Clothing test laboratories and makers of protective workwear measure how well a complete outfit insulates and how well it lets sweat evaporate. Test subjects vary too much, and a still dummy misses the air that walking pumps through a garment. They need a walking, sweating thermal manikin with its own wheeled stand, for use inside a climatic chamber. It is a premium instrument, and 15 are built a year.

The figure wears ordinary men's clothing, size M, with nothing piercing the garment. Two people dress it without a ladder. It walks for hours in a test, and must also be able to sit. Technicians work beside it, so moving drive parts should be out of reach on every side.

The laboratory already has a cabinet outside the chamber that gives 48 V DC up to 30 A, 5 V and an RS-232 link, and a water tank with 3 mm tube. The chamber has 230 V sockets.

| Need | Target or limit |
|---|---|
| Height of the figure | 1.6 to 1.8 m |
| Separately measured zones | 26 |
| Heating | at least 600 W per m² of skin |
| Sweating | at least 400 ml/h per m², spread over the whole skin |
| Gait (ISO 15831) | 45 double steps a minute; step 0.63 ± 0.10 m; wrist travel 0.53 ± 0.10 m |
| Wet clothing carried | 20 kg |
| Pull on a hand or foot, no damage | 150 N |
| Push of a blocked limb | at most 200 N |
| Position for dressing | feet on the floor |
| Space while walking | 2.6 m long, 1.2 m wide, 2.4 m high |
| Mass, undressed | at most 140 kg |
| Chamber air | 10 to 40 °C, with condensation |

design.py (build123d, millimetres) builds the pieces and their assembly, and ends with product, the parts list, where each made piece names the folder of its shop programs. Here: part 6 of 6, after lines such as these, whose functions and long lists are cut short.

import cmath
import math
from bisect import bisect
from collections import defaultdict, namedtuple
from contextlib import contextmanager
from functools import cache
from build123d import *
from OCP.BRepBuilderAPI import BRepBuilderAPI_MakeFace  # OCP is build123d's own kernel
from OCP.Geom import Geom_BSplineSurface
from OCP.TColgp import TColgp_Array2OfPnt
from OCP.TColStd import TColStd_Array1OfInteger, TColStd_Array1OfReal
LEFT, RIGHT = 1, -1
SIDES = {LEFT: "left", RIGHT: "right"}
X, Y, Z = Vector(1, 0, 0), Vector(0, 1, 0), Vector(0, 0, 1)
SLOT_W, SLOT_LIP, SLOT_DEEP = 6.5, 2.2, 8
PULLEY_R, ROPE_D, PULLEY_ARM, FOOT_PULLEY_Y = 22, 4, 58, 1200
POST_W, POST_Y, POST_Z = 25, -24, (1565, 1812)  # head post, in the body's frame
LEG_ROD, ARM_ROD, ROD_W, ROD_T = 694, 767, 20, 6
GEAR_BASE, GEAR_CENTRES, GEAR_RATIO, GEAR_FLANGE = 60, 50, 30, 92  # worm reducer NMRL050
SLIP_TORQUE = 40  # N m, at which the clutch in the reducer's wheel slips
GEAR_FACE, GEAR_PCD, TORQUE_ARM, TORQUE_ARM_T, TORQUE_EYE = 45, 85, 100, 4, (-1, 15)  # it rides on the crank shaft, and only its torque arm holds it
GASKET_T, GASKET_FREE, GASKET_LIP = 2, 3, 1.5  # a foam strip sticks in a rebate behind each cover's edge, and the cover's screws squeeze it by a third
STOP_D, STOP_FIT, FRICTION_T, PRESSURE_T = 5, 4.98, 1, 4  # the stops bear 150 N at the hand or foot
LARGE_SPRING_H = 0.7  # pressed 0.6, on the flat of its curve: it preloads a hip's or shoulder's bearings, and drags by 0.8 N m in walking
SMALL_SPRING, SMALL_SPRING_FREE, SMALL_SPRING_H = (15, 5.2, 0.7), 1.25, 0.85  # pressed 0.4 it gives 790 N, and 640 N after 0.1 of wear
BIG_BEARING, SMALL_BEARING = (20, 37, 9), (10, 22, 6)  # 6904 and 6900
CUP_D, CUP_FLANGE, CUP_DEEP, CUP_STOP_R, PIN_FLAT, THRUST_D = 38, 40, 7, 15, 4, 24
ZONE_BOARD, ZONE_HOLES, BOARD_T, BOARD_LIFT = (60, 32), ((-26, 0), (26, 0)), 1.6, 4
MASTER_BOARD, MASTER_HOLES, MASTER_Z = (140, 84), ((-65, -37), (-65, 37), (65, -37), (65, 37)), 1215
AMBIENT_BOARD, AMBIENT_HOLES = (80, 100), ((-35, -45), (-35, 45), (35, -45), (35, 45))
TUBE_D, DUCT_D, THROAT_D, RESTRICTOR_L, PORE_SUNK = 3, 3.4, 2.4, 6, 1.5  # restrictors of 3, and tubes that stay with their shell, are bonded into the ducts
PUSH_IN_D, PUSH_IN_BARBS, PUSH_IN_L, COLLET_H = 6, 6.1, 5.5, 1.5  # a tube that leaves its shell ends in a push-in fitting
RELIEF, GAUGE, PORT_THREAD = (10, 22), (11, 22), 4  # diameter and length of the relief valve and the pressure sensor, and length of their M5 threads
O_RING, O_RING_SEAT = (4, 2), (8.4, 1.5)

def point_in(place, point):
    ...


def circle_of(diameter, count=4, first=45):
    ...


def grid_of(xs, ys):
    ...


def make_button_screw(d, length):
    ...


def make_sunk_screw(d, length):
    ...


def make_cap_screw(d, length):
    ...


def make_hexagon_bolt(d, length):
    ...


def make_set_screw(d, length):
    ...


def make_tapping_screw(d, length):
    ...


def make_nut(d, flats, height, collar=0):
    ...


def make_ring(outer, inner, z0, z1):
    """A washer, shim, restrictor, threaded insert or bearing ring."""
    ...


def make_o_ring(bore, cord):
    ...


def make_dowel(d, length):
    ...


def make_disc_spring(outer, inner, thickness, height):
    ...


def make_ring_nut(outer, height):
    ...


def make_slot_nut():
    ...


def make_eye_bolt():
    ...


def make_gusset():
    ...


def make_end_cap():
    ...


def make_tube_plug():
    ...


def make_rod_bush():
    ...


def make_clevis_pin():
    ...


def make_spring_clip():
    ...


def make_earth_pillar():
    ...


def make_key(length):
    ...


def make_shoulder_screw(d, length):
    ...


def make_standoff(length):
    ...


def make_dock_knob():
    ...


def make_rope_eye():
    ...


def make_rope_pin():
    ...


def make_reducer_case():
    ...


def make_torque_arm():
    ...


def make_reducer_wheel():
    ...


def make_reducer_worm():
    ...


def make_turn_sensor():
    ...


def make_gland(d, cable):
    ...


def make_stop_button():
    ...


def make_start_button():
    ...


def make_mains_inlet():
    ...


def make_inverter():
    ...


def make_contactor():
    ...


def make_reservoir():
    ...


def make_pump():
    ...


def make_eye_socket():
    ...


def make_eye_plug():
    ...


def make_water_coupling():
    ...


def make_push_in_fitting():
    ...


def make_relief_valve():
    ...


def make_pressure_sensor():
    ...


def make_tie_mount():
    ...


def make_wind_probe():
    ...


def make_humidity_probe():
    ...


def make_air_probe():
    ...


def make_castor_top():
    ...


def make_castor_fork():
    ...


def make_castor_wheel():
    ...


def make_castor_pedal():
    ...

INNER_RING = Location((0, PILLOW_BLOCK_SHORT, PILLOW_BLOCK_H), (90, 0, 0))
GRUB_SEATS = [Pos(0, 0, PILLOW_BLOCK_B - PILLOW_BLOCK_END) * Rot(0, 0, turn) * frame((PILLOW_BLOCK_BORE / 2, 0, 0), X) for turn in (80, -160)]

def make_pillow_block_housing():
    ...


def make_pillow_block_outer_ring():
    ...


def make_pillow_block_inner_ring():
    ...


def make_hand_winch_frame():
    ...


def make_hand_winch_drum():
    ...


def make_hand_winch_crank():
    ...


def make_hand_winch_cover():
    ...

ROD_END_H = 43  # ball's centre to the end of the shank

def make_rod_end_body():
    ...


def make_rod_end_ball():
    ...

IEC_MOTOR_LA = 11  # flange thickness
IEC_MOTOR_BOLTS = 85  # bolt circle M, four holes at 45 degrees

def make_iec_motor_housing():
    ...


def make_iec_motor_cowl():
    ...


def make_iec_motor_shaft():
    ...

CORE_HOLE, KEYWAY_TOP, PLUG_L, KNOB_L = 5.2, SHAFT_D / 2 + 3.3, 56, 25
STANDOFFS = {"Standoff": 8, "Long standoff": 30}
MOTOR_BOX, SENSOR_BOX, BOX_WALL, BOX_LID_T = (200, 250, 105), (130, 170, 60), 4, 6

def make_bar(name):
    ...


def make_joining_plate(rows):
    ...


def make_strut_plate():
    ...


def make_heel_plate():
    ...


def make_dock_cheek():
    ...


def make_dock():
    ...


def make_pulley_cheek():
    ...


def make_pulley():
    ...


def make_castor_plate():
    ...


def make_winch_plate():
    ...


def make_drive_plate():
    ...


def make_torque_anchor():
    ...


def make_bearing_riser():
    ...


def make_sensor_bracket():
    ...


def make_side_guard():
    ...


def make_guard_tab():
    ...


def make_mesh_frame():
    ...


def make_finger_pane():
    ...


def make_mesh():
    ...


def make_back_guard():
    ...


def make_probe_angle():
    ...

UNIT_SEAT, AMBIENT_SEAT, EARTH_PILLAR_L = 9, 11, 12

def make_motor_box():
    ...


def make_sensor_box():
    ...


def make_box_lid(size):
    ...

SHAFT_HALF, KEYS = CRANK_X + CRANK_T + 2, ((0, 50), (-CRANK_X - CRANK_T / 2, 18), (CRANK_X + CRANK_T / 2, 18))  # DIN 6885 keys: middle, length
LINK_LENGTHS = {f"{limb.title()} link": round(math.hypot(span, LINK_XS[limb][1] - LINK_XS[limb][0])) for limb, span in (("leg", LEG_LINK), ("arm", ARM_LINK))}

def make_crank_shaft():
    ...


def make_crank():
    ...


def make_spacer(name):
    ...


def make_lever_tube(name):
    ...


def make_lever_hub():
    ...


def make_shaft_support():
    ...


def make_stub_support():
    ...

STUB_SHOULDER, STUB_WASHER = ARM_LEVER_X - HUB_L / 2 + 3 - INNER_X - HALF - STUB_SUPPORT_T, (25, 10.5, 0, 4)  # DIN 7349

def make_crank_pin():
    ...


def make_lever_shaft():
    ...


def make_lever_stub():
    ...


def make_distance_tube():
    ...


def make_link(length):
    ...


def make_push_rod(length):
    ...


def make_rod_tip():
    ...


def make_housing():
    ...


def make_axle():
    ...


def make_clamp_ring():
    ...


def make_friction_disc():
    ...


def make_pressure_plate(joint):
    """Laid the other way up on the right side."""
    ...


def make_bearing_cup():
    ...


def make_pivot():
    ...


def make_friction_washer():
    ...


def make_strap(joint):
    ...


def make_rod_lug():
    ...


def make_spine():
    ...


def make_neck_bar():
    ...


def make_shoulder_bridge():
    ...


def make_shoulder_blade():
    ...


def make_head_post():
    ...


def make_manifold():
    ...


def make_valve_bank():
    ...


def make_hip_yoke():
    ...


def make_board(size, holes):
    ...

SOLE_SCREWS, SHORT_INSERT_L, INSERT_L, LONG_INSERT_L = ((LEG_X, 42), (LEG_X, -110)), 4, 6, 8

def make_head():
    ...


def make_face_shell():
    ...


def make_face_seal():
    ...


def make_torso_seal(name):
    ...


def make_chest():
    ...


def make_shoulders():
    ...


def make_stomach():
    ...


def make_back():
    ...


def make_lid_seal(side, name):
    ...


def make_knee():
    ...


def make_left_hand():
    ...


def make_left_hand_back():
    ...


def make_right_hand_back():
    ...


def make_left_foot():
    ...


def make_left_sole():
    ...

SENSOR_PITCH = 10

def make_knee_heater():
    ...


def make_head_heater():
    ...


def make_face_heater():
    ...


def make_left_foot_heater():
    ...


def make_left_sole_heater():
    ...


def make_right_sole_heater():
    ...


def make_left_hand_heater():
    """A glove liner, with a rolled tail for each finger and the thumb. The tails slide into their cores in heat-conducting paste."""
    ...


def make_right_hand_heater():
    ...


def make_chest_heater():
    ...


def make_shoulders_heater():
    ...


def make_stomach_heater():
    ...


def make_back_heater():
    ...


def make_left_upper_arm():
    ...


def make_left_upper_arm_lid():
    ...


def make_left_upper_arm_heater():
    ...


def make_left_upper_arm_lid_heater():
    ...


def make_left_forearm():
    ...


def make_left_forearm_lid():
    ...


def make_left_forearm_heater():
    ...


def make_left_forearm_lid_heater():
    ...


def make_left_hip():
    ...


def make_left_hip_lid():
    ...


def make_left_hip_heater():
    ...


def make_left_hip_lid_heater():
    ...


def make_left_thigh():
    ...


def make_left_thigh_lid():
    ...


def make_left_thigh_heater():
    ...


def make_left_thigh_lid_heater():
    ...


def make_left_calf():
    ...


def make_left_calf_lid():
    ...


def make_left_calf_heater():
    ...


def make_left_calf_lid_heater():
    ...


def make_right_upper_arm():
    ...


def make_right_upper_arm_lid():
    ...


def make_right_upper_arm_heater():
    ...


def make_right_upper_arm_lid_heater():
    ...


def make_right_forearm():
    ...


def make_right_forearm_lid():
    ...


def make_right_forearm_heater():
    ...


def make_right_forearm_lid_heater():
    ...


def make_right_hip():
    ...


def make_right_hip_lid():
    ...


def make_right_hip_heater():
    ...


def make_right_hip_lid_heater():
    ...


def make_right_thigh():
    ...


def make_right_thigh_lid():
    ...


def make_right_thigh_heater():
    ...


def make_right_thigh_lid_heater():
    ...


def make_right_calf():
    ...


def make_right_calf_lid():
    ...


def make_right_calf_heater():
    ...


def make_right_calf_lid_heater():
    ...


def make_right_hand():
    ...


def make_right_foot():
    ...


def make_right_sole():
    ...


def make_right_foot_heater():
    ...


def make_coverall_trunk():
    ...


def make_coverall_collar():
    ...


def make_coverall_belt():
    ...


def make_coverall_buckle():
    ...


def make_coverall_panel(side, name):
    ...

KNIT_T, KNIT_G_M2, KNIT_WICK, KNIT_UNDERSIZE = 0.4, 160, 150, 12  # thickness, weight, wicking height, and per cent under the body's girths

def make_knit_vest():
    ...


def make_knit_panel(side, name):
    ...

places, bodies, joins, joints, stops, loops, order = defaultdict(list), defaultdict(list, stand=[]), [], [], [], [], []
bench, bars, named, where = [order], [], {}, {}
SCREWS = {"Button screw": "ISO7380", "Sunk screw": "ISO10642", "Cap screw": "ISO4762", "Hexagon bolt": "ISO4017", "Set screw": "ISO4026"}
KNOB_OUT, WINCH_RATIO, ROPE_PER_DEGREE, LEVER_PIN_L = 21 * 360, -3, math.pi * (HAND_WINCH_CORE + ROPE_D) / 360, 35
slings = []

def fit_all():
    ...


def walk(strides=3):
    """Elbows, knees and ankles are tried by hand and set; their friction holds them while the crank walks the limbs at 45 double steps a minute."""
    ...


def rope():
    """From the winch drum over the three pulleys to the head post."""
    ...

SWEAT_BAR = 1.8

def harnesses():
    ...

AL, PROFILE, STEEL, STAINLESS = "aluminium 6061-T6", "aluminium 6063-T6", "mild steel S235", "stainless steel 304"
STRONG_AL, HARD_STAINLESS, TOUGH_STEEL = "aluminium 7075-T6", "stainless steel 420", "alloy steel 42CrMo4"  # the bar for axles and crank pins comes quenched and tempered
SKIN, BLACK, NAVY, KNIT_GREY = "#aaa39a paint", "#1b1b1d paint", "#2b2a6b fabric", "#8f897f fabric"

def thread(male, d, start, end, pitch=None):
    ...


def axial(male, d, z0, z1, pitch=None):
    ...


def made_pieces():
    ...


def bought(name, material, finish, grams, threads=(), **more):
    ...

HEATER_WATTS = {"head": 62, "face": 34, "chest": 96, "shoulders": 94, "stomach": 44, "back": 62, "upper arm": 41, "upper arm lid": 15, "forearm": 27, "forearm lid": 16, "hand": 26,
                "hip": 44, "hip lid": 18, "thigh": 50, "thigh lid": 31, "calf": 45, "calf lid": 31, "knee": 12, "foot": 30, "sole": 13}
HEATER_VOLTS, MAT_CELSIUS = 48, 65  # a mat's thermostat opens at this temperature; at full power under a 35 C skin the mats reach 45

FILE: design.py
def bought_pieces():
    castor, winch, motor = "swivel castor with brake, 75 x 25 rubber, plate 77 x 56, 60 kg", "hand winch 250 kg with 3:1 spur gear reducer and load brake", "IEC induction motor 71 B14, 0.37 kW, 1370 rpm, 230 V in delta"
    reducer, pillow, rod_end = f"worm gearbox reducer NMRL050 with friction torque limiter set to {SLIP_TORQUE} N m, 30:1, bore 25, IEC 71 B14", "housed ball bearing unit with two M6 set screws, shaft 25, 36.5 high, bolts 105 apart", "female rod end M10, right-hand, bore 10, 14 kN"
    standard = {"Lock nut M6": "ISO7040 M6", "Lock nut M8": "ISO7040 M8", "Lock nut M10": "ISO7040 M10", "Thin nut M10": "ISO4035 M10", "Insert M3": f"INSERT M3x{SHORT_INSERT_L}", "Insert M4": "INSERT M4x6", "Insert M4 long": f"INSERT M4x{LONG_INSERT_L}",
                "Tapping screw 2.9x9.5": "TAPPING 2.9x9.5", "O-ring": "ORING {}x{}".format(*O_RING), "Bearing 6900 outer ring": "BEARING 6900", "Bearing 6900 inner ring": "BEARING 6900",
                **{name: f"{SCREWS[kind]} {name.split()[-1]}" for name in places if (kind := name.rpartition(" ")[0]) in SCREWS}}
    heaters = {name: HEATER_WATTS[name.lower().removesuffix(" heater").removeprefix("left ").removeprefix("right ")] for name in places if name.endswith("heater")}
    cloth_grams = {"trunk": 260, "collar": 25, "belt": 70, "armhole": 1, "sleeve": 70, "cuff": 6, "seat": 55, "seam": 1, "leg": 135, "hem": 3}
    knit_kind = f"of a sweating skin, polyester-elastane stretch knit {KNIT_T} mm, {KNIT_G_M2} g/m2, wicking {KNIT_WICK} mm high, flat seams, sewn {KNIT_UNDERSIZE}% under the body's girths"
    knit_grams = {"sleeve": {"upper arm": 10, "elbow": 4.5, "forearm": 7}, "legging": {"hip": 14, "thigh": 15, "knee": 6, "calf": 15}}
    return {
        **{name: {"bought": size} for name, size in standard.items()},
        **{name: bought(f"self-adhesive silicone heater mat 48 V {watts} W with {MAT_CELSIUS} C thermostat, 72 C thermal fuse, and nickel sensor wire for the whole skin at {SENSOR_PITCH} mm pitch, "
                        f"formed for the {name.lower().removesuffix(' heater')}", "silicone", "#b5492f rubber", round(1.7 * watts)) for name, watts in heaters.items()},
        **{name: bought(f"closed-cell EPDM foam gasket strip, {GASKET_FREE} mm thick, adhesive on one side", "foam", "#8f897f rubber", 2) for name in places if name.endswith(" seal")},
        **{name: bought("belted coverall, size M", "fabric", NAVY, cloth_grams[part], prop=True) for name in places if name.startswith("Coverall") and (part := name.split()[-1]) in cloth_grams},
        "Coverall buckle": bought("belted coverall, size M", "brass", "brass", 60, prop=True),
        "Sweating skin vest": bought(f"zipped vest {knit_kind}", "fabric", KNIT_GREY, 70),
        **{f"Sweating skin {word} {name}": bought(f"{word} {garment} {knit_kind}", "fabric", KNIT_GREY, grams) for word, garment in grid_of(SIDES.values(), knit_grams) for name, grams in knit_grams[garment].items()},
        **{f"Stop pin 5x{length}": bought(f"hardened stainless dowel pin 5 m6 x {length}, ISO 8734", HARD_STAINLESS, "bright steel", round(0.15 * length, 1)) for length in (16, 20)},
        "Restrictor": bought(f"flow restrictor insert {TUBE_D} x {RESTRICTOR_L} with 0.3 bar check valve, 0.6 ml/min of water per bar", "stainless steel 316", "stainless steel", 0.3),
        "Valve bank": bought("bank of eight 2/2 solenoid valves on a 9 mm pitch, normally closed, 5 V 0.25 W each, 3 bar, with EPDM face seals", "PPS", "black plastic", 55),
        "Wedge-lock washer": bought("wedge-lock washer pair M10, 10.7 x 21 x 2.5", "steel", "zinc steel", 4),
        "Stub washer": bought("thick washer DIN 7349, 10.5 x 25 x 4", "steel", "zinc steel", 13),
        "Thrust washer": bought("polymer thrust washer 10.2 x 24 x 1", "acetal (POM)", "dark grey plastic", 0.5),
        "Serrated washer": bought("serrated lock washer DIN 6798 A, M6", "spring steel", "zinc steel", 0.4),
        "Earth pillar": bought("earthing pillar M6 x 12 with serrated foot, male and female", "stainless steel", "stainless steel", 8, axial(True, 6, 0, -7) + axial(False, 6, EARTH_PILLAR_L, EARTH_PILLAR_L - 10)),
        "Tube plug": bought("ribbed end plug for tube 25 x 25 x 1-2.5", "LDPE", "black plastic", 4),
        "Rod bush": bought("flanged composite bush 8 x 10 x 5.5, flange 15", "steel", "zinc steel", 2),
        "Clevis pin": bought("clevis pin ISO2341 B 8 x 25, 2 mm cross hole, zinc-plated", "steel", "zinc steel", 13),
        "Spring clip": bought("R-clip 1.6 mm, for 6 to 8 mm pin, DIN11024, stainless A2", "stainless spring steel 301", "stainless steel", 1.2, flexible=True),
        "Slot nut": bought("T-slot nut M6 for 25-series profile", "mild steel", "zinc steel", 4, axial(False, 6, -SLOT_LIP, -6.4)),
        "Eye bolt": bought("collared eye bolt M6 x 7, eye 10", "stainless steel", "stainless steel", 19, axial(True, 6, 0, -7)),
        "Gusset": bought("four-hole corner gusset 50 x 50 for 25-series profile", "aluminium", "aluminium", 80),
        "Mesh": bought("welded wire mesh 25 x 25 x 2, coated, cut to size", "mild steel", "black paint", 1000),
        "Side guard": bought("aluminium composite sheet 4 mm with 0.5 mm skins, 5.5 kg/m2, cut to size and drilled", "aluminium", "#2a2a2a paint", 6660),
        "End cap": bought("end cap 50 x 50 for 25-series profile", "PA6", "black plastic", 9),
        "Castor top": bought(castor, "zinc steel", "zinc steel", 135),
        "Castor fork": bought(castor, "zinc steel", "zinc steel", 232),
        "Castor wheel": bought(castor, "rubber", "grey", 92),
        "Castor pedal": bought(castor, "zinc steel", "black lacquer", 39),
        "Winch frame": bought(winch, STEEL, "zinc steel", 622),
        "Winch drum": bought(winch, STEEL, "zinc steel", 1083),
        "Winch crank": bought(winch, STEEL, "blackened steel", 810),
        "Winch cover": bought(winch, "polypropylene", "black plastic", 23),
        "Rope eye": bought(f"short swaged eye terminal for {ROPE_D} mm wire rope, hole 6.2", "stainless steel", "stainless steel", 16),
        "Rope pin": bought("knurled screw pin 6 x 25, M6 at its tip", "stainless steel", "stainless steel", 8, axial(True, 6, 8 - POST_W, -POST_W)),
        "Dock knob": bought("star knob screw M8 x 25", "stainless steel", "stainless steel", 90, axial(True, 8, 0, -KNOB_L)),
        "Motor housing": bought(motor, "aluminium", "dark grey paint", 5280, [thread(False, 6, (x, y, 0), (x, y, -IEC_MOTOR_LA)) for x, y in circle_of(IEC_MOTOR_BOLTS)]),
        "Motor cowl": bought(motor, "mild steel", "black paint", 180),
        "Motor shaft": bought(motor, "steel C45", "steel", 540),
        "Reducer case": bought(reducer, "aluminium", "dark grey paint", 2200, [thread(False, 8, (-GEAR_FACE, y, z), (10 - GEAR_FACE, y, z)) for y, z in circle_of(GEAR_PCD)]),
        "Torque arm": bought("torque arm 100 mm for NMRL050, with rubber bush, bore 10", "mild steel", "dark grey paint", 290),
        "Reducer wheel": bought(reducer, "bronze", "bronze", 950),
        "Reducer worm": bought(reducer, "steel", "steel", 350),
        "Pillow block housing": bought(pillow, "cast iron", "black paint", 600),
        "Pillow block outer ring": bought(pillow, "bearing steel 100Cr6", "bright steel", 105),
        "Pillow block inner ring": bought(pillow, "bearing steel 100Cr6", "bright steel", 95, [thread(False, 6, (INNER_RING * seat).position, point_in(INNER_RING * seat, Z * 4.3)) for seat in GRUB_SEATS]),
        "Rod end body": bought(rod_end, "zinc steel", "zinc steel", 55, axial(False, 10, -ROD_END_H, 20 - ROD_END_H)),
        "Rod end ball": bought(rod_end, "bearing steel", "chrome", 17),
        "Bearing 6904 outer ring": bought("sealed stainless ball bearing 6904-2RS, 20 x 37 x 9", "stainless steel 420", "bright steel", 23),
        "Bearing 6904 inner ring": bought("sealed stainless ball bearing 6904-2RS, 20 x 37 x 9", "stainless steel 420", "bright steel", 14),
        "Long key": bought("parallel key DIN 6885 A 8 x 7 x 50", "steel C45", "steel", 21),
        "Short key": bought("parallel key DIN 6885 A 8 x 7 x 18", "steel C45", "steel", 7),
        "Shim": bought("shim ring DIN 988 10 x 16 x 1", "steel", "steel", 1),
        "Rod washer": bought("nylon washer 8.4 x 16 x 1", "PA6", "white plastic", 0.2),
        "Shoulder screw 8x35": bought("shoulder screw 8 x 35, M6", "stainless steel", "stainless steel", 22, axial(True, 6, -LEVER_PIN_L, -LEVER_PIN_L - 11)),
        "Large disc spring": bought("bearing preload disc spring 36.6 x 20.4 x 0.5, free height 1.3, 110 N", "spring steel", "blackened steel", 3),
        "Small disc spring": bought("disc spring {} x {} x {}, free height {}, 790 N".format(*SMALL_SPRING, SMALL_SPRING_FREE), "spring steel", "blackened steel", 1),
        "Axle nut": bought("shaft lock nut with nylon insert, GUK M20 x 1", "stainless steel", "stainless steel", 19, axial(False, 20, 0, 6, 1)),
        "Socket nut": bought("slotted panel nut M20 x 1", "brass", "nickel", 6, axial(False, 20, 0, 4, 1)),
        **{f"Panel nut M{d}x{pitch}": bought(f"panel nut M{d} x {pitch}", "brass", "nickel", d // 4, axial(False, d, 0, 3, pitch)) for d, pitch in ((12, 1), (12, 1.5), (16, 1.5), (22, 1))},
        **{name: bought(f"hexagon standoff M3 x {length}, male and female", "brass", "nickel", round(length / 4), axial(True, 3, 0, -6) + axial(False, 3, length, length - 6)) for name, length in STANDOFFS.items()},
        "Gland M16": bought("cable gland M16 x 1.5 for 8 mm cable", "PA6", "grey plastic", 8, axial(True, 16, 0, -9, 1.5)),
        "Gland M12": bought("cable gland M12 x 1.5 for 6 mm cable", "PA6", "grey plastic", 5, axial(True, 12, 0, -9, 1.5)),
        "Probe gland": bought("cable gland M12 x 1.5 for 3 mm cable", "PA6", "grey plastic", 5, axial(True, 12, 0, -9, 1.5)),
        "Turn sensor": bought("photoelectric proximity switch M12, 50 mm, background suppression, PNP, 24 V", "brass", "nickel", 30, axial(True, 12, 0, -12, 1)),
        "Stop button": bought("emergency stop button 22 mm, 40 mm head, twist release, 1 NC, 250 V 5 A", "PA6", "#c8201a plastic", 45, axial(True, 22, 0, -14, 1)),
        "Start button": bought("push button 22 mm, 1 NO, 250 V 5 A", "PA6", "#1d7a3a plastic", 30, axial(True, 22, 0, -14, 1)),
        "Mains inlet": bought("IEC C14 inlet with 6.3 A fuse, 250 V 10 A", "PA6", "black plastic", 18),
        "Inverter": bought("frequency inverter 230 V, 0.4 kW, three-phase 2.5 A output, RS-485", "PC", "dark grey plastic", 650),
        "Contactor": bought("mini contactor, 2 poles 9 A and a hold-in contact, coil 230 V", "PA6", "grey plastic", 180),
        "Reservoir": bought("water reservoir 0.3 l with four 3 mm push-in ports and a 5 micron outlet strainer", "PP", "white plastic", 130),
        "Pump": bought("peristaltic pump 48 V 5 W, 0 to 30 ml/min, 2 bar, with 3 mm push-in ports", "PA6", "#2b5fa8 plastic", 190),
        "Eye socket": bought("sealed circular panel socket, 20 mm hole, 30 A power or 5 A signal contacts", "brass", "chrome", 28, axial(True, 20, 0, -13, 1) + axial(False, 14, 6, -5, 1)),  # the two have inserts keyed apart
        "Eye plug": bought("sealed circular cable plug with screw coupling", "brass", "chrome", 45, axial(True, 14, 0, -9, 1)),
        "Water coupling": bought("panel quick coupling, straight through, 3 mm tube", "brass", "chrome", 22, axial(True, 12, 0, -13, 1)),
        "Push-in fitting": bought(f"barbed push-in cartridge {PUSH_IN_D} mm for {TUBE_D} mm tube, with release collet and EPDM seals, 10 bar", "brass", "nickel", 0.8),
        "Relief valve": bought(f"back-pressure relief valve M5, set to {SWEAT_BAR} bar, 0 to 50 ml/min, push-in outlet {TUBE_D} mm", "stainless steel 316", "stainless steel", 10, axial(True, 5, 0, -PORT_THREAD)),
        "Pressure sensor": bought("pressure sensor M5 for water, 0 to 4 bar, 5 V, output 0.5 to 4.5 V", "stainless steel 316", "stainless steel", 12, axial(True, 5, 0, -PORT_THREAD)),
        "Tie mount": bought("self-adhesive cable tie mount 16 x 18", "PA6", "white plastic", 0.6),
        "Air probe": bought("air temperature probe, 10 k thermistor", "stainless steel", "stainless steel", 20, [thread(True, 6, (0, 0, 0), X * -10)]),
        "Humidity probe": bought("relative humidity probe 5 V", "stainless steel", "stainless steel", 55, [thread(True, 6, (0, 0, 0), X * -10)]),
        "Wind probe": bought("omnidirectional air speed probe 5 V", "stainless steel", "dark grey paint", 45, [thread(True, 6, (0, 0, 0), X * -10)]),
    }


if __name__ == "__main__":
    fit_all()
    assembly = Compound(children=[
        *[place * make_bar("Rail") for place in places["Rail"]],  # Rail
        *[place * make_bar("Crossbar") for place in places["Crossbar"]],  # Crossbar
        *[place * make_gusset() for place in places["Gusset"]],  # Gusset
        *[place * make_slot_nut() for place in places["Slot nut"]],  # Slot nut
        *[place * make_button_screw(6, 12) for place in places["Button screw M6x12"]],  # Button screw M6x12
        *[place * make_castor_plate() for place in places["Castor plate"]],  # Castor plate
        *[place * make_sunk_screw(6, 16) for place in places["Sunk screw M6x16"]],  # Sunk screw M6x16
        *[place * make_castor_top() for place in places["Castor top"]],  # Castor top
        *[place * make_castor_fork() for place in places["Castor fork"]],  # Castor fork
        *[place * make_castor_wheel() for place in places["Castor wheel"]],  # Castor wheel
        *[place * make_castor_pedal() for place in places["Castor pedal"]],  # Castor pedal
        *[place * make_button_screw(6, 10) for place in places["Button screw M6x10"]],  # Button screw M6x10
        *[place * make_bar("Front post") for place in places["Front post"]],  # Front post
        *[place * make_bar("Rear post") for place in places["Rear post"]],  # Rear post
        *[place * make_bar("Top rail") for place in places["Top rail"]],  # Top rail
        *[place * make_bar("Inner post") for place in places["Inner post"]],  # Inner post
        *[place * make_shaft_support() for place in places["Shaft support"]],  # Shaft support
        *[place * make_button_screw(6, 20) for place in places["Button screw M6x20"]],  # Button screw M6x20
        *[place * make_joining_plate(4) for place in places["Foot plate"]],  # Foot plate
        *[place * make_joining_plate(3) for place in places["Head plate"]],  # Head plate
        *[place * make_lever_shaft() for place in places["Lever shaft"]],  # Lever shaft
        *[place * make_distance_tube() for place in places["Distance tube"]],  # Distance tube
        *[place * make_lever_hub() for place in places["Lever hub"]],  # Lever hub
        *[place * make_lever_tube("Leg lever") for place in places["Leg lever"]],  # Leg lever
        *[place * make_tube_plug() for place in places["Tube plug"]],  # Tube plug
        *[place * make_lever_tube("Leg lever horn") for place in places["Leg lever horn"]],  # Leg lever horn
        *[place * make_spacer("Crush sleeve") for place in places["Crush sleeve"]],  # Crush sleeve
        *[place * make_ring(BIG_BEARING[1], 26.2, 0, BIG_BEARING[2]) for place in places["Bearing 6904 outer ring"]],  # Bearing 6904 outer ring
        *[place * make_ring(26, BIG_BEARING[0], 0, BIG_BEARING[2]) for place in places["Bearing 6904 inner ring"]],  # Bearing 6904 inner ring
        *[place * make_spacer("Bearing spacer") for place in places["Bearing spacer"]],  # Bearing spacer
        *[place * make_spacer("Leg lever spacer") for place in places["Leg lever spacer"]],  # Leg lever spacer
        *[place * make_set_screw(6, 12) for place in places["Set screw M6x12"]],  # Set screw M6x12
        *[place * make_stub_support() for place in places["Stub support"]],  # Stub support
        *[place * make_button_screw(6, 30) for place in places["Button screw M6x30"]],  # Button screw M6x30
        *[place * make_lever_tube("Arm lever") for place in places["Arm lever"]],  # Arm lever
        *[place * make_lever_stub() for place in places["Lever stub"]],  # Lever stub
        *[place * make_ring(*STUB_WASHER) for place in places["Stub washer"]],  # Stub washer
        *[place * make_cap_screw(10, 90) for place in places["Cap screw M10x90"]],  # Cap screw M10x90
        *[place * make_drive_plate() for place in places["Drive plate"]],  # Drive plate
        *[place * make_sensor_bracket() for place in places["Sensor bracket"]],  # Sensor bracket
        *[place * make_button_screw(5, 12) for place in places["Button screw M5x12"]],  # Button screw M5x12
        *[place * make_turn_sensor() for place in places["Turn sensor"]],  # Turn sensor
        *[place * make_nut(12, 16, 3) for place in places["Panel nut M12x1"]],  # Panel nut M12x1
        *[place * make_bearing_riser() for place in places["Bearing riser"]],  # Bearing riser
        *[place * make_reducer_case() for place in places["Reducer case"]],  # Reducer case
        *[place * make_reducer_wheel() for place in places["Reducer wheel"]],  # Reducer wheel
        *[place * make_reducer_worm() for place in places["Reducer worm"]],  # Reducer worm
        *[place * make_iec_motor_housing() for place in places["Motor housing"]],  # Motor housing
        *[place * make_iec_motor_cowl() for place in places["Motor cowl"]],  # Motor cowl
        *[place * make_iec_motor_shaft() for place in places["Motor shaft"]],  # Motor shaft
        *[place * make_hexagon_bolt(6, 16) for place in places["Hexagon bolt M6x16"]],  # Hexagon bolt M6x16
        *[place * make_crank_shaft() for place in places["Crank shaft"]],  # Crank shaft
        *[place * make_key(KEYS[0][1]) for place in places["Long key"]],  # Long key
        *[place * make_pillow_block_housing() for place in places["Pillow block housing"]],  # Pillow block housing
        *[place * make_pillow_block_outer_ring() for place in places["Pillow block outer ring"]],  # Pillow block outer ring
        *[place * make_pillow_block_inner_ring() for place in places["Pillow block inner ring"]],  # Pillow block inner ring
        *[place * make_set_screw(6, 6) for place in places["Set screw M6x6"]],  # Set screw M6x6
        *[place * make_torque_arm() for place in places["Torque arm"]],  # Torque arm
        *[place * make_torque_anchor() for place in places["Torque anchor"]],  # Torque anchor
        *[place * make_cap_screw(10, 35) for place in places["Cap screw M10x35"]],  # Cap screw M10x35
        *[place * make_ring(21, 10.7, 0, 2.5) for place in places["Wedge-lock washer"]],  # Wedge-lock washer
        *[place * make_cap_screw(10, 55) for place in places["Cap screw M10x55"]],  # Cap screw M10x55
        *[place * make_key(KEYS[1][1]) for place in places["Short key"]],  # Short key
        *[place * make_crank() for place in places["Crank"]],  # Crank
        *[place * make_crank_pin() for place in places["Crank pin"]],  # Crank pin
        *[place * make_link(LINK_LENGTHS["Leg link"]) for place in places["Leg link"]],  # Leg link
        *[place * make_nut(10, 16, 5) for place in places["Thin nut M10"]],  # Thin nut M10
        *[place * make_rod_end_body() for place in places["Rod end body"]],  # Rod end body
        *[place * make_rod_end_ball() for place in places["Rod end ball"]],  # Rod end ball
        *[place * make_spacer("Crank sleeve") for place in places["Crank sleeve"]],  # Crank sleeve
        *[place * make_link(LINK_LENGTHS["Arm link"]) for place in places["Arm link"]],  # Arm link
        *[place * make_ring(16, 10.1, 0, 1) for place in places["Shim"]],  # Shim
        *[place * make_hexagon_bolt(10, 55) for place in places["Hexagon bolt M10x55"]],  # Hexagon bolt M10x55
        *[place * make_nut(10, 16, 8.4, 3) for place in places["Lock nut M10"]],  # Lock nut M10
        *[place * make_eye_bolt() for place in places["Eye bolt"]],  # Eye bolt
        *[place * make_joining_plate(2) for place in places["Post plate"]],  # Post plate
        *[place * make_side_guard() for place in places["Side guard"]],  # Side guard
        *[place * make_guard_tab() for place in places["Guard tab"]],  # Guard tab
        *[place * make_button_screw(6, 16) for place in places["Button screw M6x16"]],  # Button screw M6x16
        *[place * make_nut(6, 10, 5.2, 1.8) for place in places["Lock nut M6"]],  # Lock nut M6
        *[place * make_mesh() for place in places["Mesh"]],  # Mesh
        *[place * make_finger_pane() for place in places["Finger pane"]],  # Finger pane
        *[place * make_mesh_frame() for place in places["Mesh frame"]],  # Mesh frame
        *[place * make_back_guard() for place in places["Back guard"]],  # Back guard
        *[place * make_bar("Sleeper") for place in places["Sleeper"]],  # Sleeper
        *[place * make_end_cap() for place in places["End cap"]],  # End cap
        *[place * make_bar("Strut") for place in places["Strut"]],  # Strut
        *[place * make_bar("Boom") for place in places["Boom"]],  # Boom
        *[place * make_strut_plate() for place in places["Strut plate"]],  # Strut plate
        *[place * make_heel_plate() for place in places["Heel plate"]],  # Heel plate
        *[place * make_dock_cheek() for place in places["Dock cheek"]],  # Dock cheek
        *[place * make_pulley_cheek() for place in places["Pulley cheek"]],  # Pulley cheek
        *[place * make_dock() for place in places["Dock"]],  # Dock
        *[place * make_pulley() for place in places["Pulley"]],  # Pulley
        *[place * make_cap_screw(8, 65) for place in places["Cap screw M8x65"]],  # Cap screw M8x65
        *[place * make_nut(8, 13, 6.8, 2.4) for place in places["Lock nut M8"]],  # Lock nut M8
        *[place * make_winch_plate() for place in places["Winch plate"]],  # Winch plate
        *[place * make_hand_winch_frame() for place in places["Winch frame"]],  # Winch frame
        *[place * make_hand_winch_cover() for place in places["Winch cover"]],  # Winch cover
        *[place * make_hand_winch_drum() for place in places["Winch drum"]],  # Winch drum

        *[place * make_hand_winch_crank() for place in places["Winch crank"]],  # Winch crank
        *[place * make_cap_screw(8, 12) for place in places["Cap screw M8x12"]],  # Cap screw M8x12
        *[place * make_probe_angle() for place in places["Probe angle"]],  # Probe angle
        *[place * make_button_screw(6, 8) for place in places["Button screw M6x8"]],  # Button screw M6x8
        *[place * make_air_probe() for place in places["Air probe"]],  # Air probe
        *[place * make_humidity_probe() for place in places["Humidity probe"]],  # Humidity probe
        *[place * make_wind_probe() for place in places["Wind probe"]],  # Wind probe
        *[place * make_tie_mount() for place in places["Tie mount"]],  # Tie mount
        *[place * make_motor_box() for place in places["Motor box"]],  # Motor box
        *[place * make_ring(5, 4, -INSERT_L, 0) for place in places["Insert M4"]],  # Insert M4
        *[place * make_stop_button() for place in places["Stop button"]],  # Stop button
        *[place * make_nut(22, 27, 3) for place in places["Panel nut M22x1"]],  # Panel nut M22x1
        *[place * make_start_button() for place in places["Start button"]],  # Start button
        *[place * make_gland(16, 8) for place in places["Gland M16"]],  # Gland M16
        *[place * make_nut(16, 20, 3) for place in places["Panel nut M16x1.5"]],  # Panel nut M16x1.5
        *[place * make_gland(12, 6) for place in places["Gland M12"]],  # Gland M12
        *[place * make_nut(12, 16, 3) for place in places["Panel nut M12x1.5"]],  # Panel nut M12x1.5
        *[place * make_earth_pillar() for place in places["Earth pillar"]],  # Earth pillar
        *[place * make_ring(11, 6.4, 0, 0.7) for place in places["Serrated washer"]],  # Serrated washer
        *[place * make_mains_inlet() for place in places["Mains inlet"]],  # Mains inlet
        *[place * make_tapping_screw(2.9, 9.5) for place in places["Tapping screw 2.9x9.5"]],  # Tapping screw 2.9x9.5
        *[place * make_inverter() for place in places["Inverter"]],  # Inverter
        *[place * make_contactor() for place in places["Contactor"]],  # Contactor
        *[place * make_sensor_box() for place in places["Sensor box"]],  # Sensor box
        *[place * make_gland(12, 3) for place in places["Probe gland"]],  # Probe gland
        *[place * make_board(AMBIENT_BOARD, AMBIENT_HOLES) for place in places["Ambient board"]],  # Ambient board
        *[place * make_spine() for place in places["Spine"]],  # Spine
        *[place * make_shoulder_bridge() for place in places["Shoulder bridge"]],  # Shoulder bridge
        *[place * make_cap_screw(6, 45) for place in places["Cap screw M6x45"]],  # Cap screw M6x45
        *[place * make_hip_yoke() for place in places["Hip yoke"]],  # Hip yoke
        *[place * make_cap_screw(5, 20) for place in places["Cap screw M5x20"]],  # Cap screw M5x20
        *[place * make_standoff(STANDOFFS["Standoff"]) for place in places["Standoff"]],  # Standoff
        *[place * make_standoff(STANDOFFS["Long standoff"]) for place in places["Long standoff"]],  # Long standoff
        *[place * make_board(MASTER_BOARD, MASTER_HOLES) for place in places["Master board"]],  # Master board
        *[place * make_button_screw(3, 6) for place in places["Button screw M3x6"]],  # Button screw M3x6
        *[place * make_board(ZONE_BOARD, ZONE_HOLES) for place in places["Zone board"]],  # Zone board
        *[place * make_reservoir() for place in places["Reservoir"]],  # Reservoir
        *[place * make_button_screw(3, 8) for place in places["Button screw M3x8"]],  # Button screw M3x8
        *[place * make_pump() for place in places["Pump"]],  # Pump
        *[place * make_manifold() for place in places["Manifold"]],  # Manifold
        *[place * make_button_screw(3, 25) for place in places["Button screw M3x25"]],  # Button screw M3x25
        *[place * make_valve_bank() for place in places["Valve bank"]],  # Valve bank
        *[place * make_cap_screw(3, 10) for place in places["Cap screw M3x10"]],  # Cap screw M3x10
        *[place * make_push_in_fitting() for place in places["Push-in fitting"]],  # Push-in fitting
        *[place * make_relief_valve() for place in places["Relief valve"]],  # Relief valve
        *[place * make_pressure_sensor() for place in places["Pressure sensor"]],  # Pressure sensor
        *[place * make_left_hip() for place in places["Left hip"]],  # Left hip
        *[place * make_ring(TUBE_D, 0.6, -RESTRICTOR_L, 0) for place in places["Restrictor"]],  # Restrictor
        *[place * make_left_hip_heater() for place in places["Left hip heater"]],  # Left hip heater
        *[place * make_housing() for place in places["Housing"]],  # Housing
        *[place * make_dowel(STOP_D, 20) for place in places["Stop pin 5x20"]],  # Stop pin 5x20
        *[place * make_axle() for place in places["Axle"]],  # Axle
        *[place * make_friction_disc() for place in places["Friction disc"]],  # Friction disc
        *[place * make_pressure_plate("hip") for place in places["Hip pressure plate"]],  # Hip pressure plate
        *[place * make_disc_spring(36.6, 20.4, 0.5, LARGE_SPRING_H) for place in places["Large disc spring"]],  # Large disc spring
        *[place * make_ring_nut(32, 6) for place in places["Axle nut"]],  # Axle nut
        *[place * make_clamp_ring() for place in places["Clamp ring"]],  # Clamp ring
        *[place * make_cap_screw(3, 20) for place in places["Cap screw M3x20"]],  # Cap screw M3x20
        *[place * make_sunk_screw(4, 12) for place in places["Sunk screw M4x12"]],  # Sunk screw M4x12
        *[place * make_left_thigh() for place in places["Left thigh"]],  # Left thigh
        *[place * make_left_thigh_heater() for place in places["Left thigh heater"]],  # Left thigh heater
        *[place * make_left_calf() for place in places["Left calf"]],  # Left calf
        *[place * make_left_calf_heater() for place in places["Left calf heater"]],  # Left calf heater
        *[place * make_ring(5, 4, -LONG_INSERT_L, 0) for place in places["Insert M4 long"]],  # Insert M4 long
        *[place * make_rod_lug() for place in places["Rod lug"]],  # Rod lug
        *[place * make_knee() for place in places["Knee"]],  # Knee
        *[place * make_knee_heater() for place in places["Knee heater"]],  # Knee heater
        *[place * make_bearing_cup() for place in places["Bearing cup"]],  # Bearing cup
        *[place * make_ring(SMALL_BEARING[1], 14, 0, SMALL_BEARING[2]) for place in places["Bearing 6900 outer ring"]],  # Bearing 6900 outer ring
        *[place * make_ring(13.8, SMALL_BEARING[0], 0, SMALL_BEARING[2]) for place in places["Bearing 6900 inner ring"]],  # Bearing 6900 inner ring
        *[place * make_ring(THRUST_D, 10.2, 0, FRICTION_T) for place in places["Thrust washer"]],  # Thrust washer
        *[place * make_pivot() for place in places["Pivot"]],  # Pivot
        *[place * make_dowel(STOP_D, 16) for place in places["Stop pin 5x16"]],  # Stop pin 5x16
        *[place * make_friction_washer() for place in places["Friction washer"]],  # Friction washer
        *[place * make_strap("knee") for place in places["Strap"]],  # Strap
        *[place * make_sunk_screw(4, 10) for place in places["Sunk screw M4x10"]],  # Sunk screw M4x10
        *[place * make_disc_spring(*SMALL_SPRING, SMALL_SPRING_H) for place in places["Small disc spring"]],  # Small disc spring
        *[place * make_left_foot() for place in places["Left foot"]],  # Left foot
        *[place * make_left_foot_heater() for place in places["Left foot heater"]],  # Left foot heater
        *[place * make_strap("ankle") for place in places["Ankle strap"]],  # Ankle strap
        *[place * make_button_screw(4, 12) for place in places["Button screw M4x12"]],  # Button screw M4x12
        *[place * make_right_hip() for place in places["Right hip"]],  # Right hip
        *[place * make_right_hip_heater() for place in places["Right hip heater"]],  # Right hip heater
        *[place * make_right_thigh() for place in places["Right thigh"]],  # Right thigh
        *[place * make_right_thigh_heater() for place in places["Right thigh heater"]],  # Right thigh heater
        *[place * make_right_calf() for place in places["Right calf"]],  # Right calf
        *[place * make_right_calf_heater() for place in places["Right calf heater"]],  # Right calf heater
        *[place * make_right_foot() for place in places["Right foot"]],  # Right foot
        *[place * make_right_foot_heater() for place in places["Right foot heater"]],  # Right foot heater
        *[place * make_shoulder_blade() for place in places["Shoulder blade"]],  # Shoulder blade
        *[place * make_left_upper_arm() for place in places["Left upper arm"]],  # Left upper arm
        *[place * make_left_upper_arm_heater() for place in places["Left upper arm heater"]],  # Left upper arm heater
        *[place * make_left_forearm() for place in places["Left forearm"]],  # Left forearm
        *[place * make_left_forearm_heater() for place in places["Left forearm heater"]],  # Left forearm heater
        *[place * make_left_hand() for place in places["Left hand"]],  # Left hand
        *[place * make_left_hand_heater() for place in places["Left hand heater"]],  # Left hand heater
        *[place * make_right_hand_heater() for place in places["Right hand heater"]],  # Right hand heater
        *[place * make_left_hand_back() for place in places["Left hand back"]],  # Left hand back
        *[place * make_pressure_plate("shoulder") for place in places["Shoulder pressure plate"]],  # Shoulder pressure plate
        *[place * make_right_upper_arm() for place in places["Right upper arm"]],  # Right upper arm
        *[place * make_right_upper_arm_heater() for place in places["Right upper arm heater"]],  # Right upper arm heater
        *[place * make_right_forearm() for place in places["Right forearm"]],  # Right forearm
        *[place * make_right_forearm_heater() for place in places["Right forearm heater"]],  # Right forearm heater
        *[place * make_right_hand() for place in places["Right hand"]],  # Right hand
        *[place * make_right_hand_back() for place in places["Right hand back"]],  # Right hand back
        *[place * make_left_upper_arm_lid() for place in places["Left upper arm lid"]],  # Left upper arm lid
        *[place * make_left_upper_arm_lid_heater() for place in places["Left upper arm lid heater"]],  # Left upper arm lid heater
        *[place * make_sunk_screw(4, 16) for place in places["Sunk screw M4x16"]],  # Sunk screw M4x16
        *[place * make_left_forearm_lid() for place in places["Left forearm lid"]],  # Left forearm lid
        *[place * make_left_forearm_lid_heater() for place in places["Left forearm lid heater"]],  # Left forearm lid heater
        *[place * make_left_hip_lid() for place in places["Left hip lid"]],  # Left hip lid
        *[place * make_left_hip_lid_heater() for place in places["Left hip lid heater"]],  # Left hip lid heater
        *[place * make_left_thigh_lid() for place in places["Left thigh lid"]],  # Left thigh lid
        *[place * make_left_thigh_lid_heater() for place in places["Left thigh lid heater"]],  # Left thigh lid heater
        *[place * make_left_calf_lid() for place in places["Left calf lid"]],  # Left calf lid
        *[place * make_left_calf_lid_heater() for place in places["Left calf lid heater"]],  # Left calf lid heater
        *[place * make_right_upper_arm_lid() for place in places["Right upper arm lid"]],  # Right upper arm lid
        *[place * make_right_upper_arm_lid_heater() for place in places["Right upper arm lid heater"]],  # Right upper arm lid heater
        *[place * make_right_forearm_lid() for place in places["Right forearm lid"]],  # Right forearm lid
        *[place * make_right_forearm_lid_heater() for place in places["Right forearm lid heater"]],  # Right forearm lid heater
        *[place * make_right_hip_lid() for place in places["Right hip lid"]],  # Right hip lid
        *[place * make_right_hip_lid_heater() for place in places["Right hip lid heater"]],  # Right hip lid heater
        *[place * make_right_thigh_lid() for place in places["Right thigh lid"]],  # Right thigh lid
        *[place * make_right_thigh_lid_heater() for place in places["Right thigh lid heater"]],  # Right thigh lid heater
        *[place * make_right_calf_lid() for place in places["Right calf lid"]],  # Right calf lid
        *[place * make_right_calf_lid_heater() for place in places["Right calf lid heater"]],  # Right calf lid heater
        *[place * make_left_sole() for place in places["Left sole"]],  # Left sole
        *[place * make_left_sole_heater() for place in places["Left sole heater"]],  # Left sole heater
        *[place * make_right_sole() for place in places["Right sole"]],  # Right sole
        *[place * make_right_sole_heater() for place in places["Right sole heater"]],  # Right sole heater
        *[place * make_o_ring(*O_RING) for place in places["O-ring"]],  # O-ring
        *[place * make_lid_seal(LEFT, "upper arm") for place in places["Left upper arm seal"]],  # Left upper arm seal
        *[place * make_lid_seal(LEFT, "forearm") for place in places["Left forearm seal"]],  # Left forearm seal
        *[place * make_lid_seal(LEFT, "hip") for place in places["Left hip seal"]],  # Left hip seal
        *[place * make_lid_seal(LEFT, "thigh") for place in places["Left thigh seal"]],  # Left thigh seal
        *[place * make_lid_seal(LEFT, "calf") for place in places["Left calf seal"]],  # Left calf seal
        *[place * make_lid_seal(RIGHT, "upper arm") for place in places["Right upper arm seal"]],  # Right upper arm seal
        *[place * make_lid_seal(RIGHT, "forearm") for place in places["Right forearm seal"]],  # Right forearm seal
        *[place * make_lid_seal(RIGHT, "hip") for place in places["Right hip seal"]],  # Right hip seal
        *[place * make_lid_seal(RIGHT, "thigh") for place in places["Right thigh seal"]],  # Right thigh seal
        *[place * make_lid_seal(RIGHT, "calf") for place in places["Right calf seal"]],  # Right calf seal
        *[place * make_head() for place in places["Head"]],  # Head
        *[place * make_head_heater() for place in places["Head heater"]],  # Head heater
        *[place * make_head_post() for place in places["Head post"]],  # Head post
        *[place * make_neck_bar() for place in places["Neck bar"]],  # Neck bar
        *[place * make_cap_screw(8, 30) for place in places["Cap screw M8x30"]],  # Cap screw M8x30
        *[place * make_cap_screw(8, 55) for place in places["Cap screw M8x55"]],  # Cap screw M8x55
        *[place * make_ring(4, 3, -SHORT_INSERT_L, 0) for place in places["Insert M3"]],  # Insert M3
        *[place * make_sunk_screw(3, 12) for place in places["Sunk screw M3x12"]],  # Sunk screw M3x12
        *[place * make_rope_eye() for place in places["Rope eye"]],  # Rope eye
        *[place * make_rope_pin() for place in places["Rope pin"]],  # Rope pin
        *[place * make_face_shell() for place in places["Face"]],  # Face
        *[place * make_face_heater() for place in places["Face heater"]],  # Face heater
        *[place * make_eye_socket() for place in places["Eye socket"]],  # Eye socket
        *[place * make_ring_nut(27, 4) for place in places["Socket nut"]],  # Socket nut
        *[place * make_water_coupling() for place in places["Water coupling"]],  # Water coupling
        *[place * make_chest() for place in places["Chest"]],  # Chest
        *[place * make_chest_heater() for place in places["Chest heater"]],  # Chest heater
        *[place * make_shoulders() for place in places["Shoulders"]],  # Shoulders
        *[place * make_shoulders_heater() for place in places["Shoulders heater"]],  # Shoulders heater
        *[place * make_stomach() for place in places["Stomach"]],  # Stomach
        *[place * make_stomach_heater() for place in places["Stomach heater"]],  # Stomach heater
        *[place * make_back() for place in places["Back"]],  # Back
        *[place * make_back_heater() for place in places["Back heater"]],  # Back heater
        *[place * make_face_seal() for place in places["Face seal"]],  # Face seal
        *[place * make_torso_seal("Neck seal") for place in places["Neck seal"]],  # Neck seal
        *[place * make_torso_seal("Chest seal") for place in places["Chest seal"]],  # Chest seal
        *[place * make_torso_seal("Nape seal") for place in places["Nape seal"]],  # Nape seal
        *[place * make_torso_seal("Waist seal") for place in places["Waist seal"]],  # Waist seal
        *[place * make_torso_seal("Left flank seal") for place in places["Left flank seal"]],  # Left flank seal
        *[place * make_torso_seal("Right flank seal") for place in places["Right flank seal"]],  # Right flank seal
        *[place * make_dock_knob() for place in places["Dock knob"]],  # Dock knob
        *[place * make_eye_plug() for place in places["Eye plug"]],  # Eye plug
        *[place * make_box_lid(MOTOR_BOX) for place in places["Motor box lid"]],  # Motor box lid
        *[place * make_box_lid(SENSOR_BOX) for place in places["Sensor box lid"]],  # Sensor box lid
        *[place * make_knit_vest() for place in places["Sweating skin vest"]],  # Sweating skin vest
        *[place * make_knit_panel(LEFT, "upper arm") for place in places["Sweating skin left upper arm"]],  # Sweating skin left upper arm
        *[place * make_knit_panel(LEFT, "elbow") for place in places["Sweating skin left elbow"]],  # Sweating skin left elbow
        *[place * make_knit_panel(LEFT, "forearm") for place in places["Sweating skin left forearm"]],  # Sweating skin left forearm
        *[place * make_knit_panel(LEFT, "hip") for place in places["Sweating skin left hip"]],  # Sweating skin left hip
        *[place * make_knit_panel(LEFT, "thigh") for place in places["Sweating skin left thigh"]],  # Sweating skin left thigh
        *[place * make_knit_panel(LEFT, "knee") for place in places["Sweating skin left knee"]],  # Sweating skin left knee
        *[place * make_knit_panel(LEFT, "calf") for place in places["Sweating skin left calf"]],  # Sweating skin left calf
        *[place * make_knit_panel(RIGHT, "upper arm") for place in places["Sweating skin right upper arm"]],  # Sweating skin right upper arm
        *[place * make_knit_panel(RIGHT, "elbow") for place in places["Sweating skin right elbow"]],  # Sweating skin right elbow
        *[place * make_knit_panel(RIGHT, "forearm") for place in places["Sweating skin right forearm"]],  # Sweating skin right forearm
        *[place * make_knit_panel(RIGHT, "hip") for place in places["Sweating skin right hip"]],  # Sweating skin right hip
        *[place * make_knit_panel(RIGHT, "thigh") for place in places["Sweating skin right thigh"]],  # Sweating skin right thigh
        *[place * make_knit_panel(RIGHT, "knee") for place in places["Sweating skin right knee"]],  # Sweating skin right knee
        *[place * make_knit_panel(RIGHT, "calf") for place in places["Sweating skin right calf"]],  # Sweating skin right calf
        *[place * make_coverall_trunk() for place in places["Coverall trunk"]],  # Coverall trunk
        *[place * make_coverall_collar() for place in places["Coverall collar"]],  # Coverall collar
        *[place * make_coverall_belt() for place in places["Coverall belt"]],  # Coverall belt
        *[place * make_coverall_panel(LEFT, "armhole") for place in places["Coverall left armhole"]],  # Coverall left armhole
        *[place * make_coverall_panel(LEFT, "sleeve") for place in places["Coverall left sleeve"]],  # Coverall left sleeve
        *[place * make_coverall_panel(LEFT, "cuff") for place in places["Coverall left cuff"]],  # Coverall left cuff
        *[place * make_coverall_panel(LEFT, "seat") for place in places["Coverall left seat"]],  # Coverall left seat
        *[place * make_coverall_panel(LEFT, "seam") for place in places["Coverall left seam"]],  # Coverall left seam
        *[place * make_coverall_panel(LEFT, "leg") for place in places["Coverall left leg"]],  # Coverall left leg
        *[place * make_coverall_panel(LEFT, "hem") for place in places["Coverall left hem"]],  # Coverall left hem
        *[place * make_coverall_panel(RIGHT, "armhole") for place in places["Coverall right armhole"]],  # Coverall right armhole
        *[place * make_coverall_panel(RIGHT, "sleeve") for place in places["Coverall right sleeve"]],  # Coverall right sleeve
        *[place * make_coverall_panel(RIGHT, "cuff") for place in places["Coverall right cuff"]],  # Coverall right cuff
        *[place * make_coverall_panel(RIGHT, "seat") for place in places["Coverall right seat"]],  # Coverall right seat
        *[place * make_coverall_panel(RIGHT, "seam") for place in places["Coverall right seam"]],  # Coverall right seam
        *[place * make_coverall_panel(RIGHT, "leg") for place in places["Coverall right leg"]],  # Coverall right leg
        *[place * make_coverall_panel(RIGHT, "hem") for place in places["Coverall right hem"]],  # Coverall right hem
        *[place * make_coverall_buckle() for place in places["Coverall buckle"]],  # Coverall buckle
        *[place * make_rod_tip() for place in places["Rod tip"]],  # Rod tip
        *[place * make_push_rod(LEG_ROD) for place in places["Leg rod"]],  # Leg rod
        *[place * make_rod_bush() for place in places["Rod bush"]],  # Rod bush
        *[place * make_ring(16, 8.4, 0, 0.9) for place in places["Rod washer"]],  # Rod washer
        *[place * make_shoulder_screw(8, 35) for place in places["Shoulder screw 8x35"]],  # Shoulder screw 8x35
        *[place * make_clevis_pin() for place in places["Clevis pin"]],  # Clevis pin
        *[place * make_spring_clip() for place in places["Spring clip"]],  # Spring clip
        *[place * make_push_rod(ARM_ROD) for place in places["Arm rod"]],  # Arm rod
    ])

    product = {
        "name": "Walking thermal manikin on its motion stand",
        "yearly": 15,
        "pieces": {**made_pieces(), **bought_pieces()},
        "bodies": dict(bodies),
        "joins": joins,
        "joints": joints,
        "stops": stops,
        "loops": loops,
        "slings": slings,
        "couples": [
            {"follows": "motor rotor", "drive": "crank", "ratio": GEAR_RATIO, "between": ["Reducer worm-1", "Reducer wheel-1"], "unit": True},
            {"follows": "winch drum", "drive": "winch crank", "ratio": 1 / WINCH_RATIO, "between": ["Winch drum-1", "Winch crank-1"], "unit": True},
            {"follows": "lift", "drive": "winch drum", "ratio": ROPE_PER_DEGREE, "drum": "Winch drum-1"},
        ],
        # 2.58 N m x 30 at 72% efficiency is 55 N m, of which the reducer's clutch passes 40; 1,650 rpm at 60 Hz. Walking takes up to 16 N m.
        "drives": [{"joint": "crank", "by": ["Motor housing-1", "Motor shaft-1"], "rated": SLIP_TORQUE, "peak": SLIP_TORQUE, "speed": 330}],
        # Rails: 230 V 4 A from the inlet through the contactor to the inverter, which feeds the motor (1.9 A) by the motor cable and the turn sensor (24 V, 10 mA).
        # The stop button drops the contactor, and the start button picks it up again. 48 V 25 A from the power enclosure enters at the right eye, and the master
        # board shares it out over fused branches to 26 zone boards and the pump. Each board makes its own 5 V from this, and they talk over RS-485.
        # The master's 5 V also works the sweat valves, three at a time at most (0.15 A).
        # 5 V 0.15 A and RS-232 come from the enclosure by the host cable to the sensor box and its four probes, and go on to the left eye, where the 5 V enables the heaters.
        "cables": [rope()],
        "harnesses": harnesses(),
        "order": order,
        "show": walk(),
        "carries": [{"on": ["Shoulder bridge-1"], "newtons": 200}],  # wet clothing
        "spec": {
            "grams": 126000,
            "volts": 230,
            "hot": {copy: MAT_CELSIUS for copy in where if "heater" in copy},
        },
    }
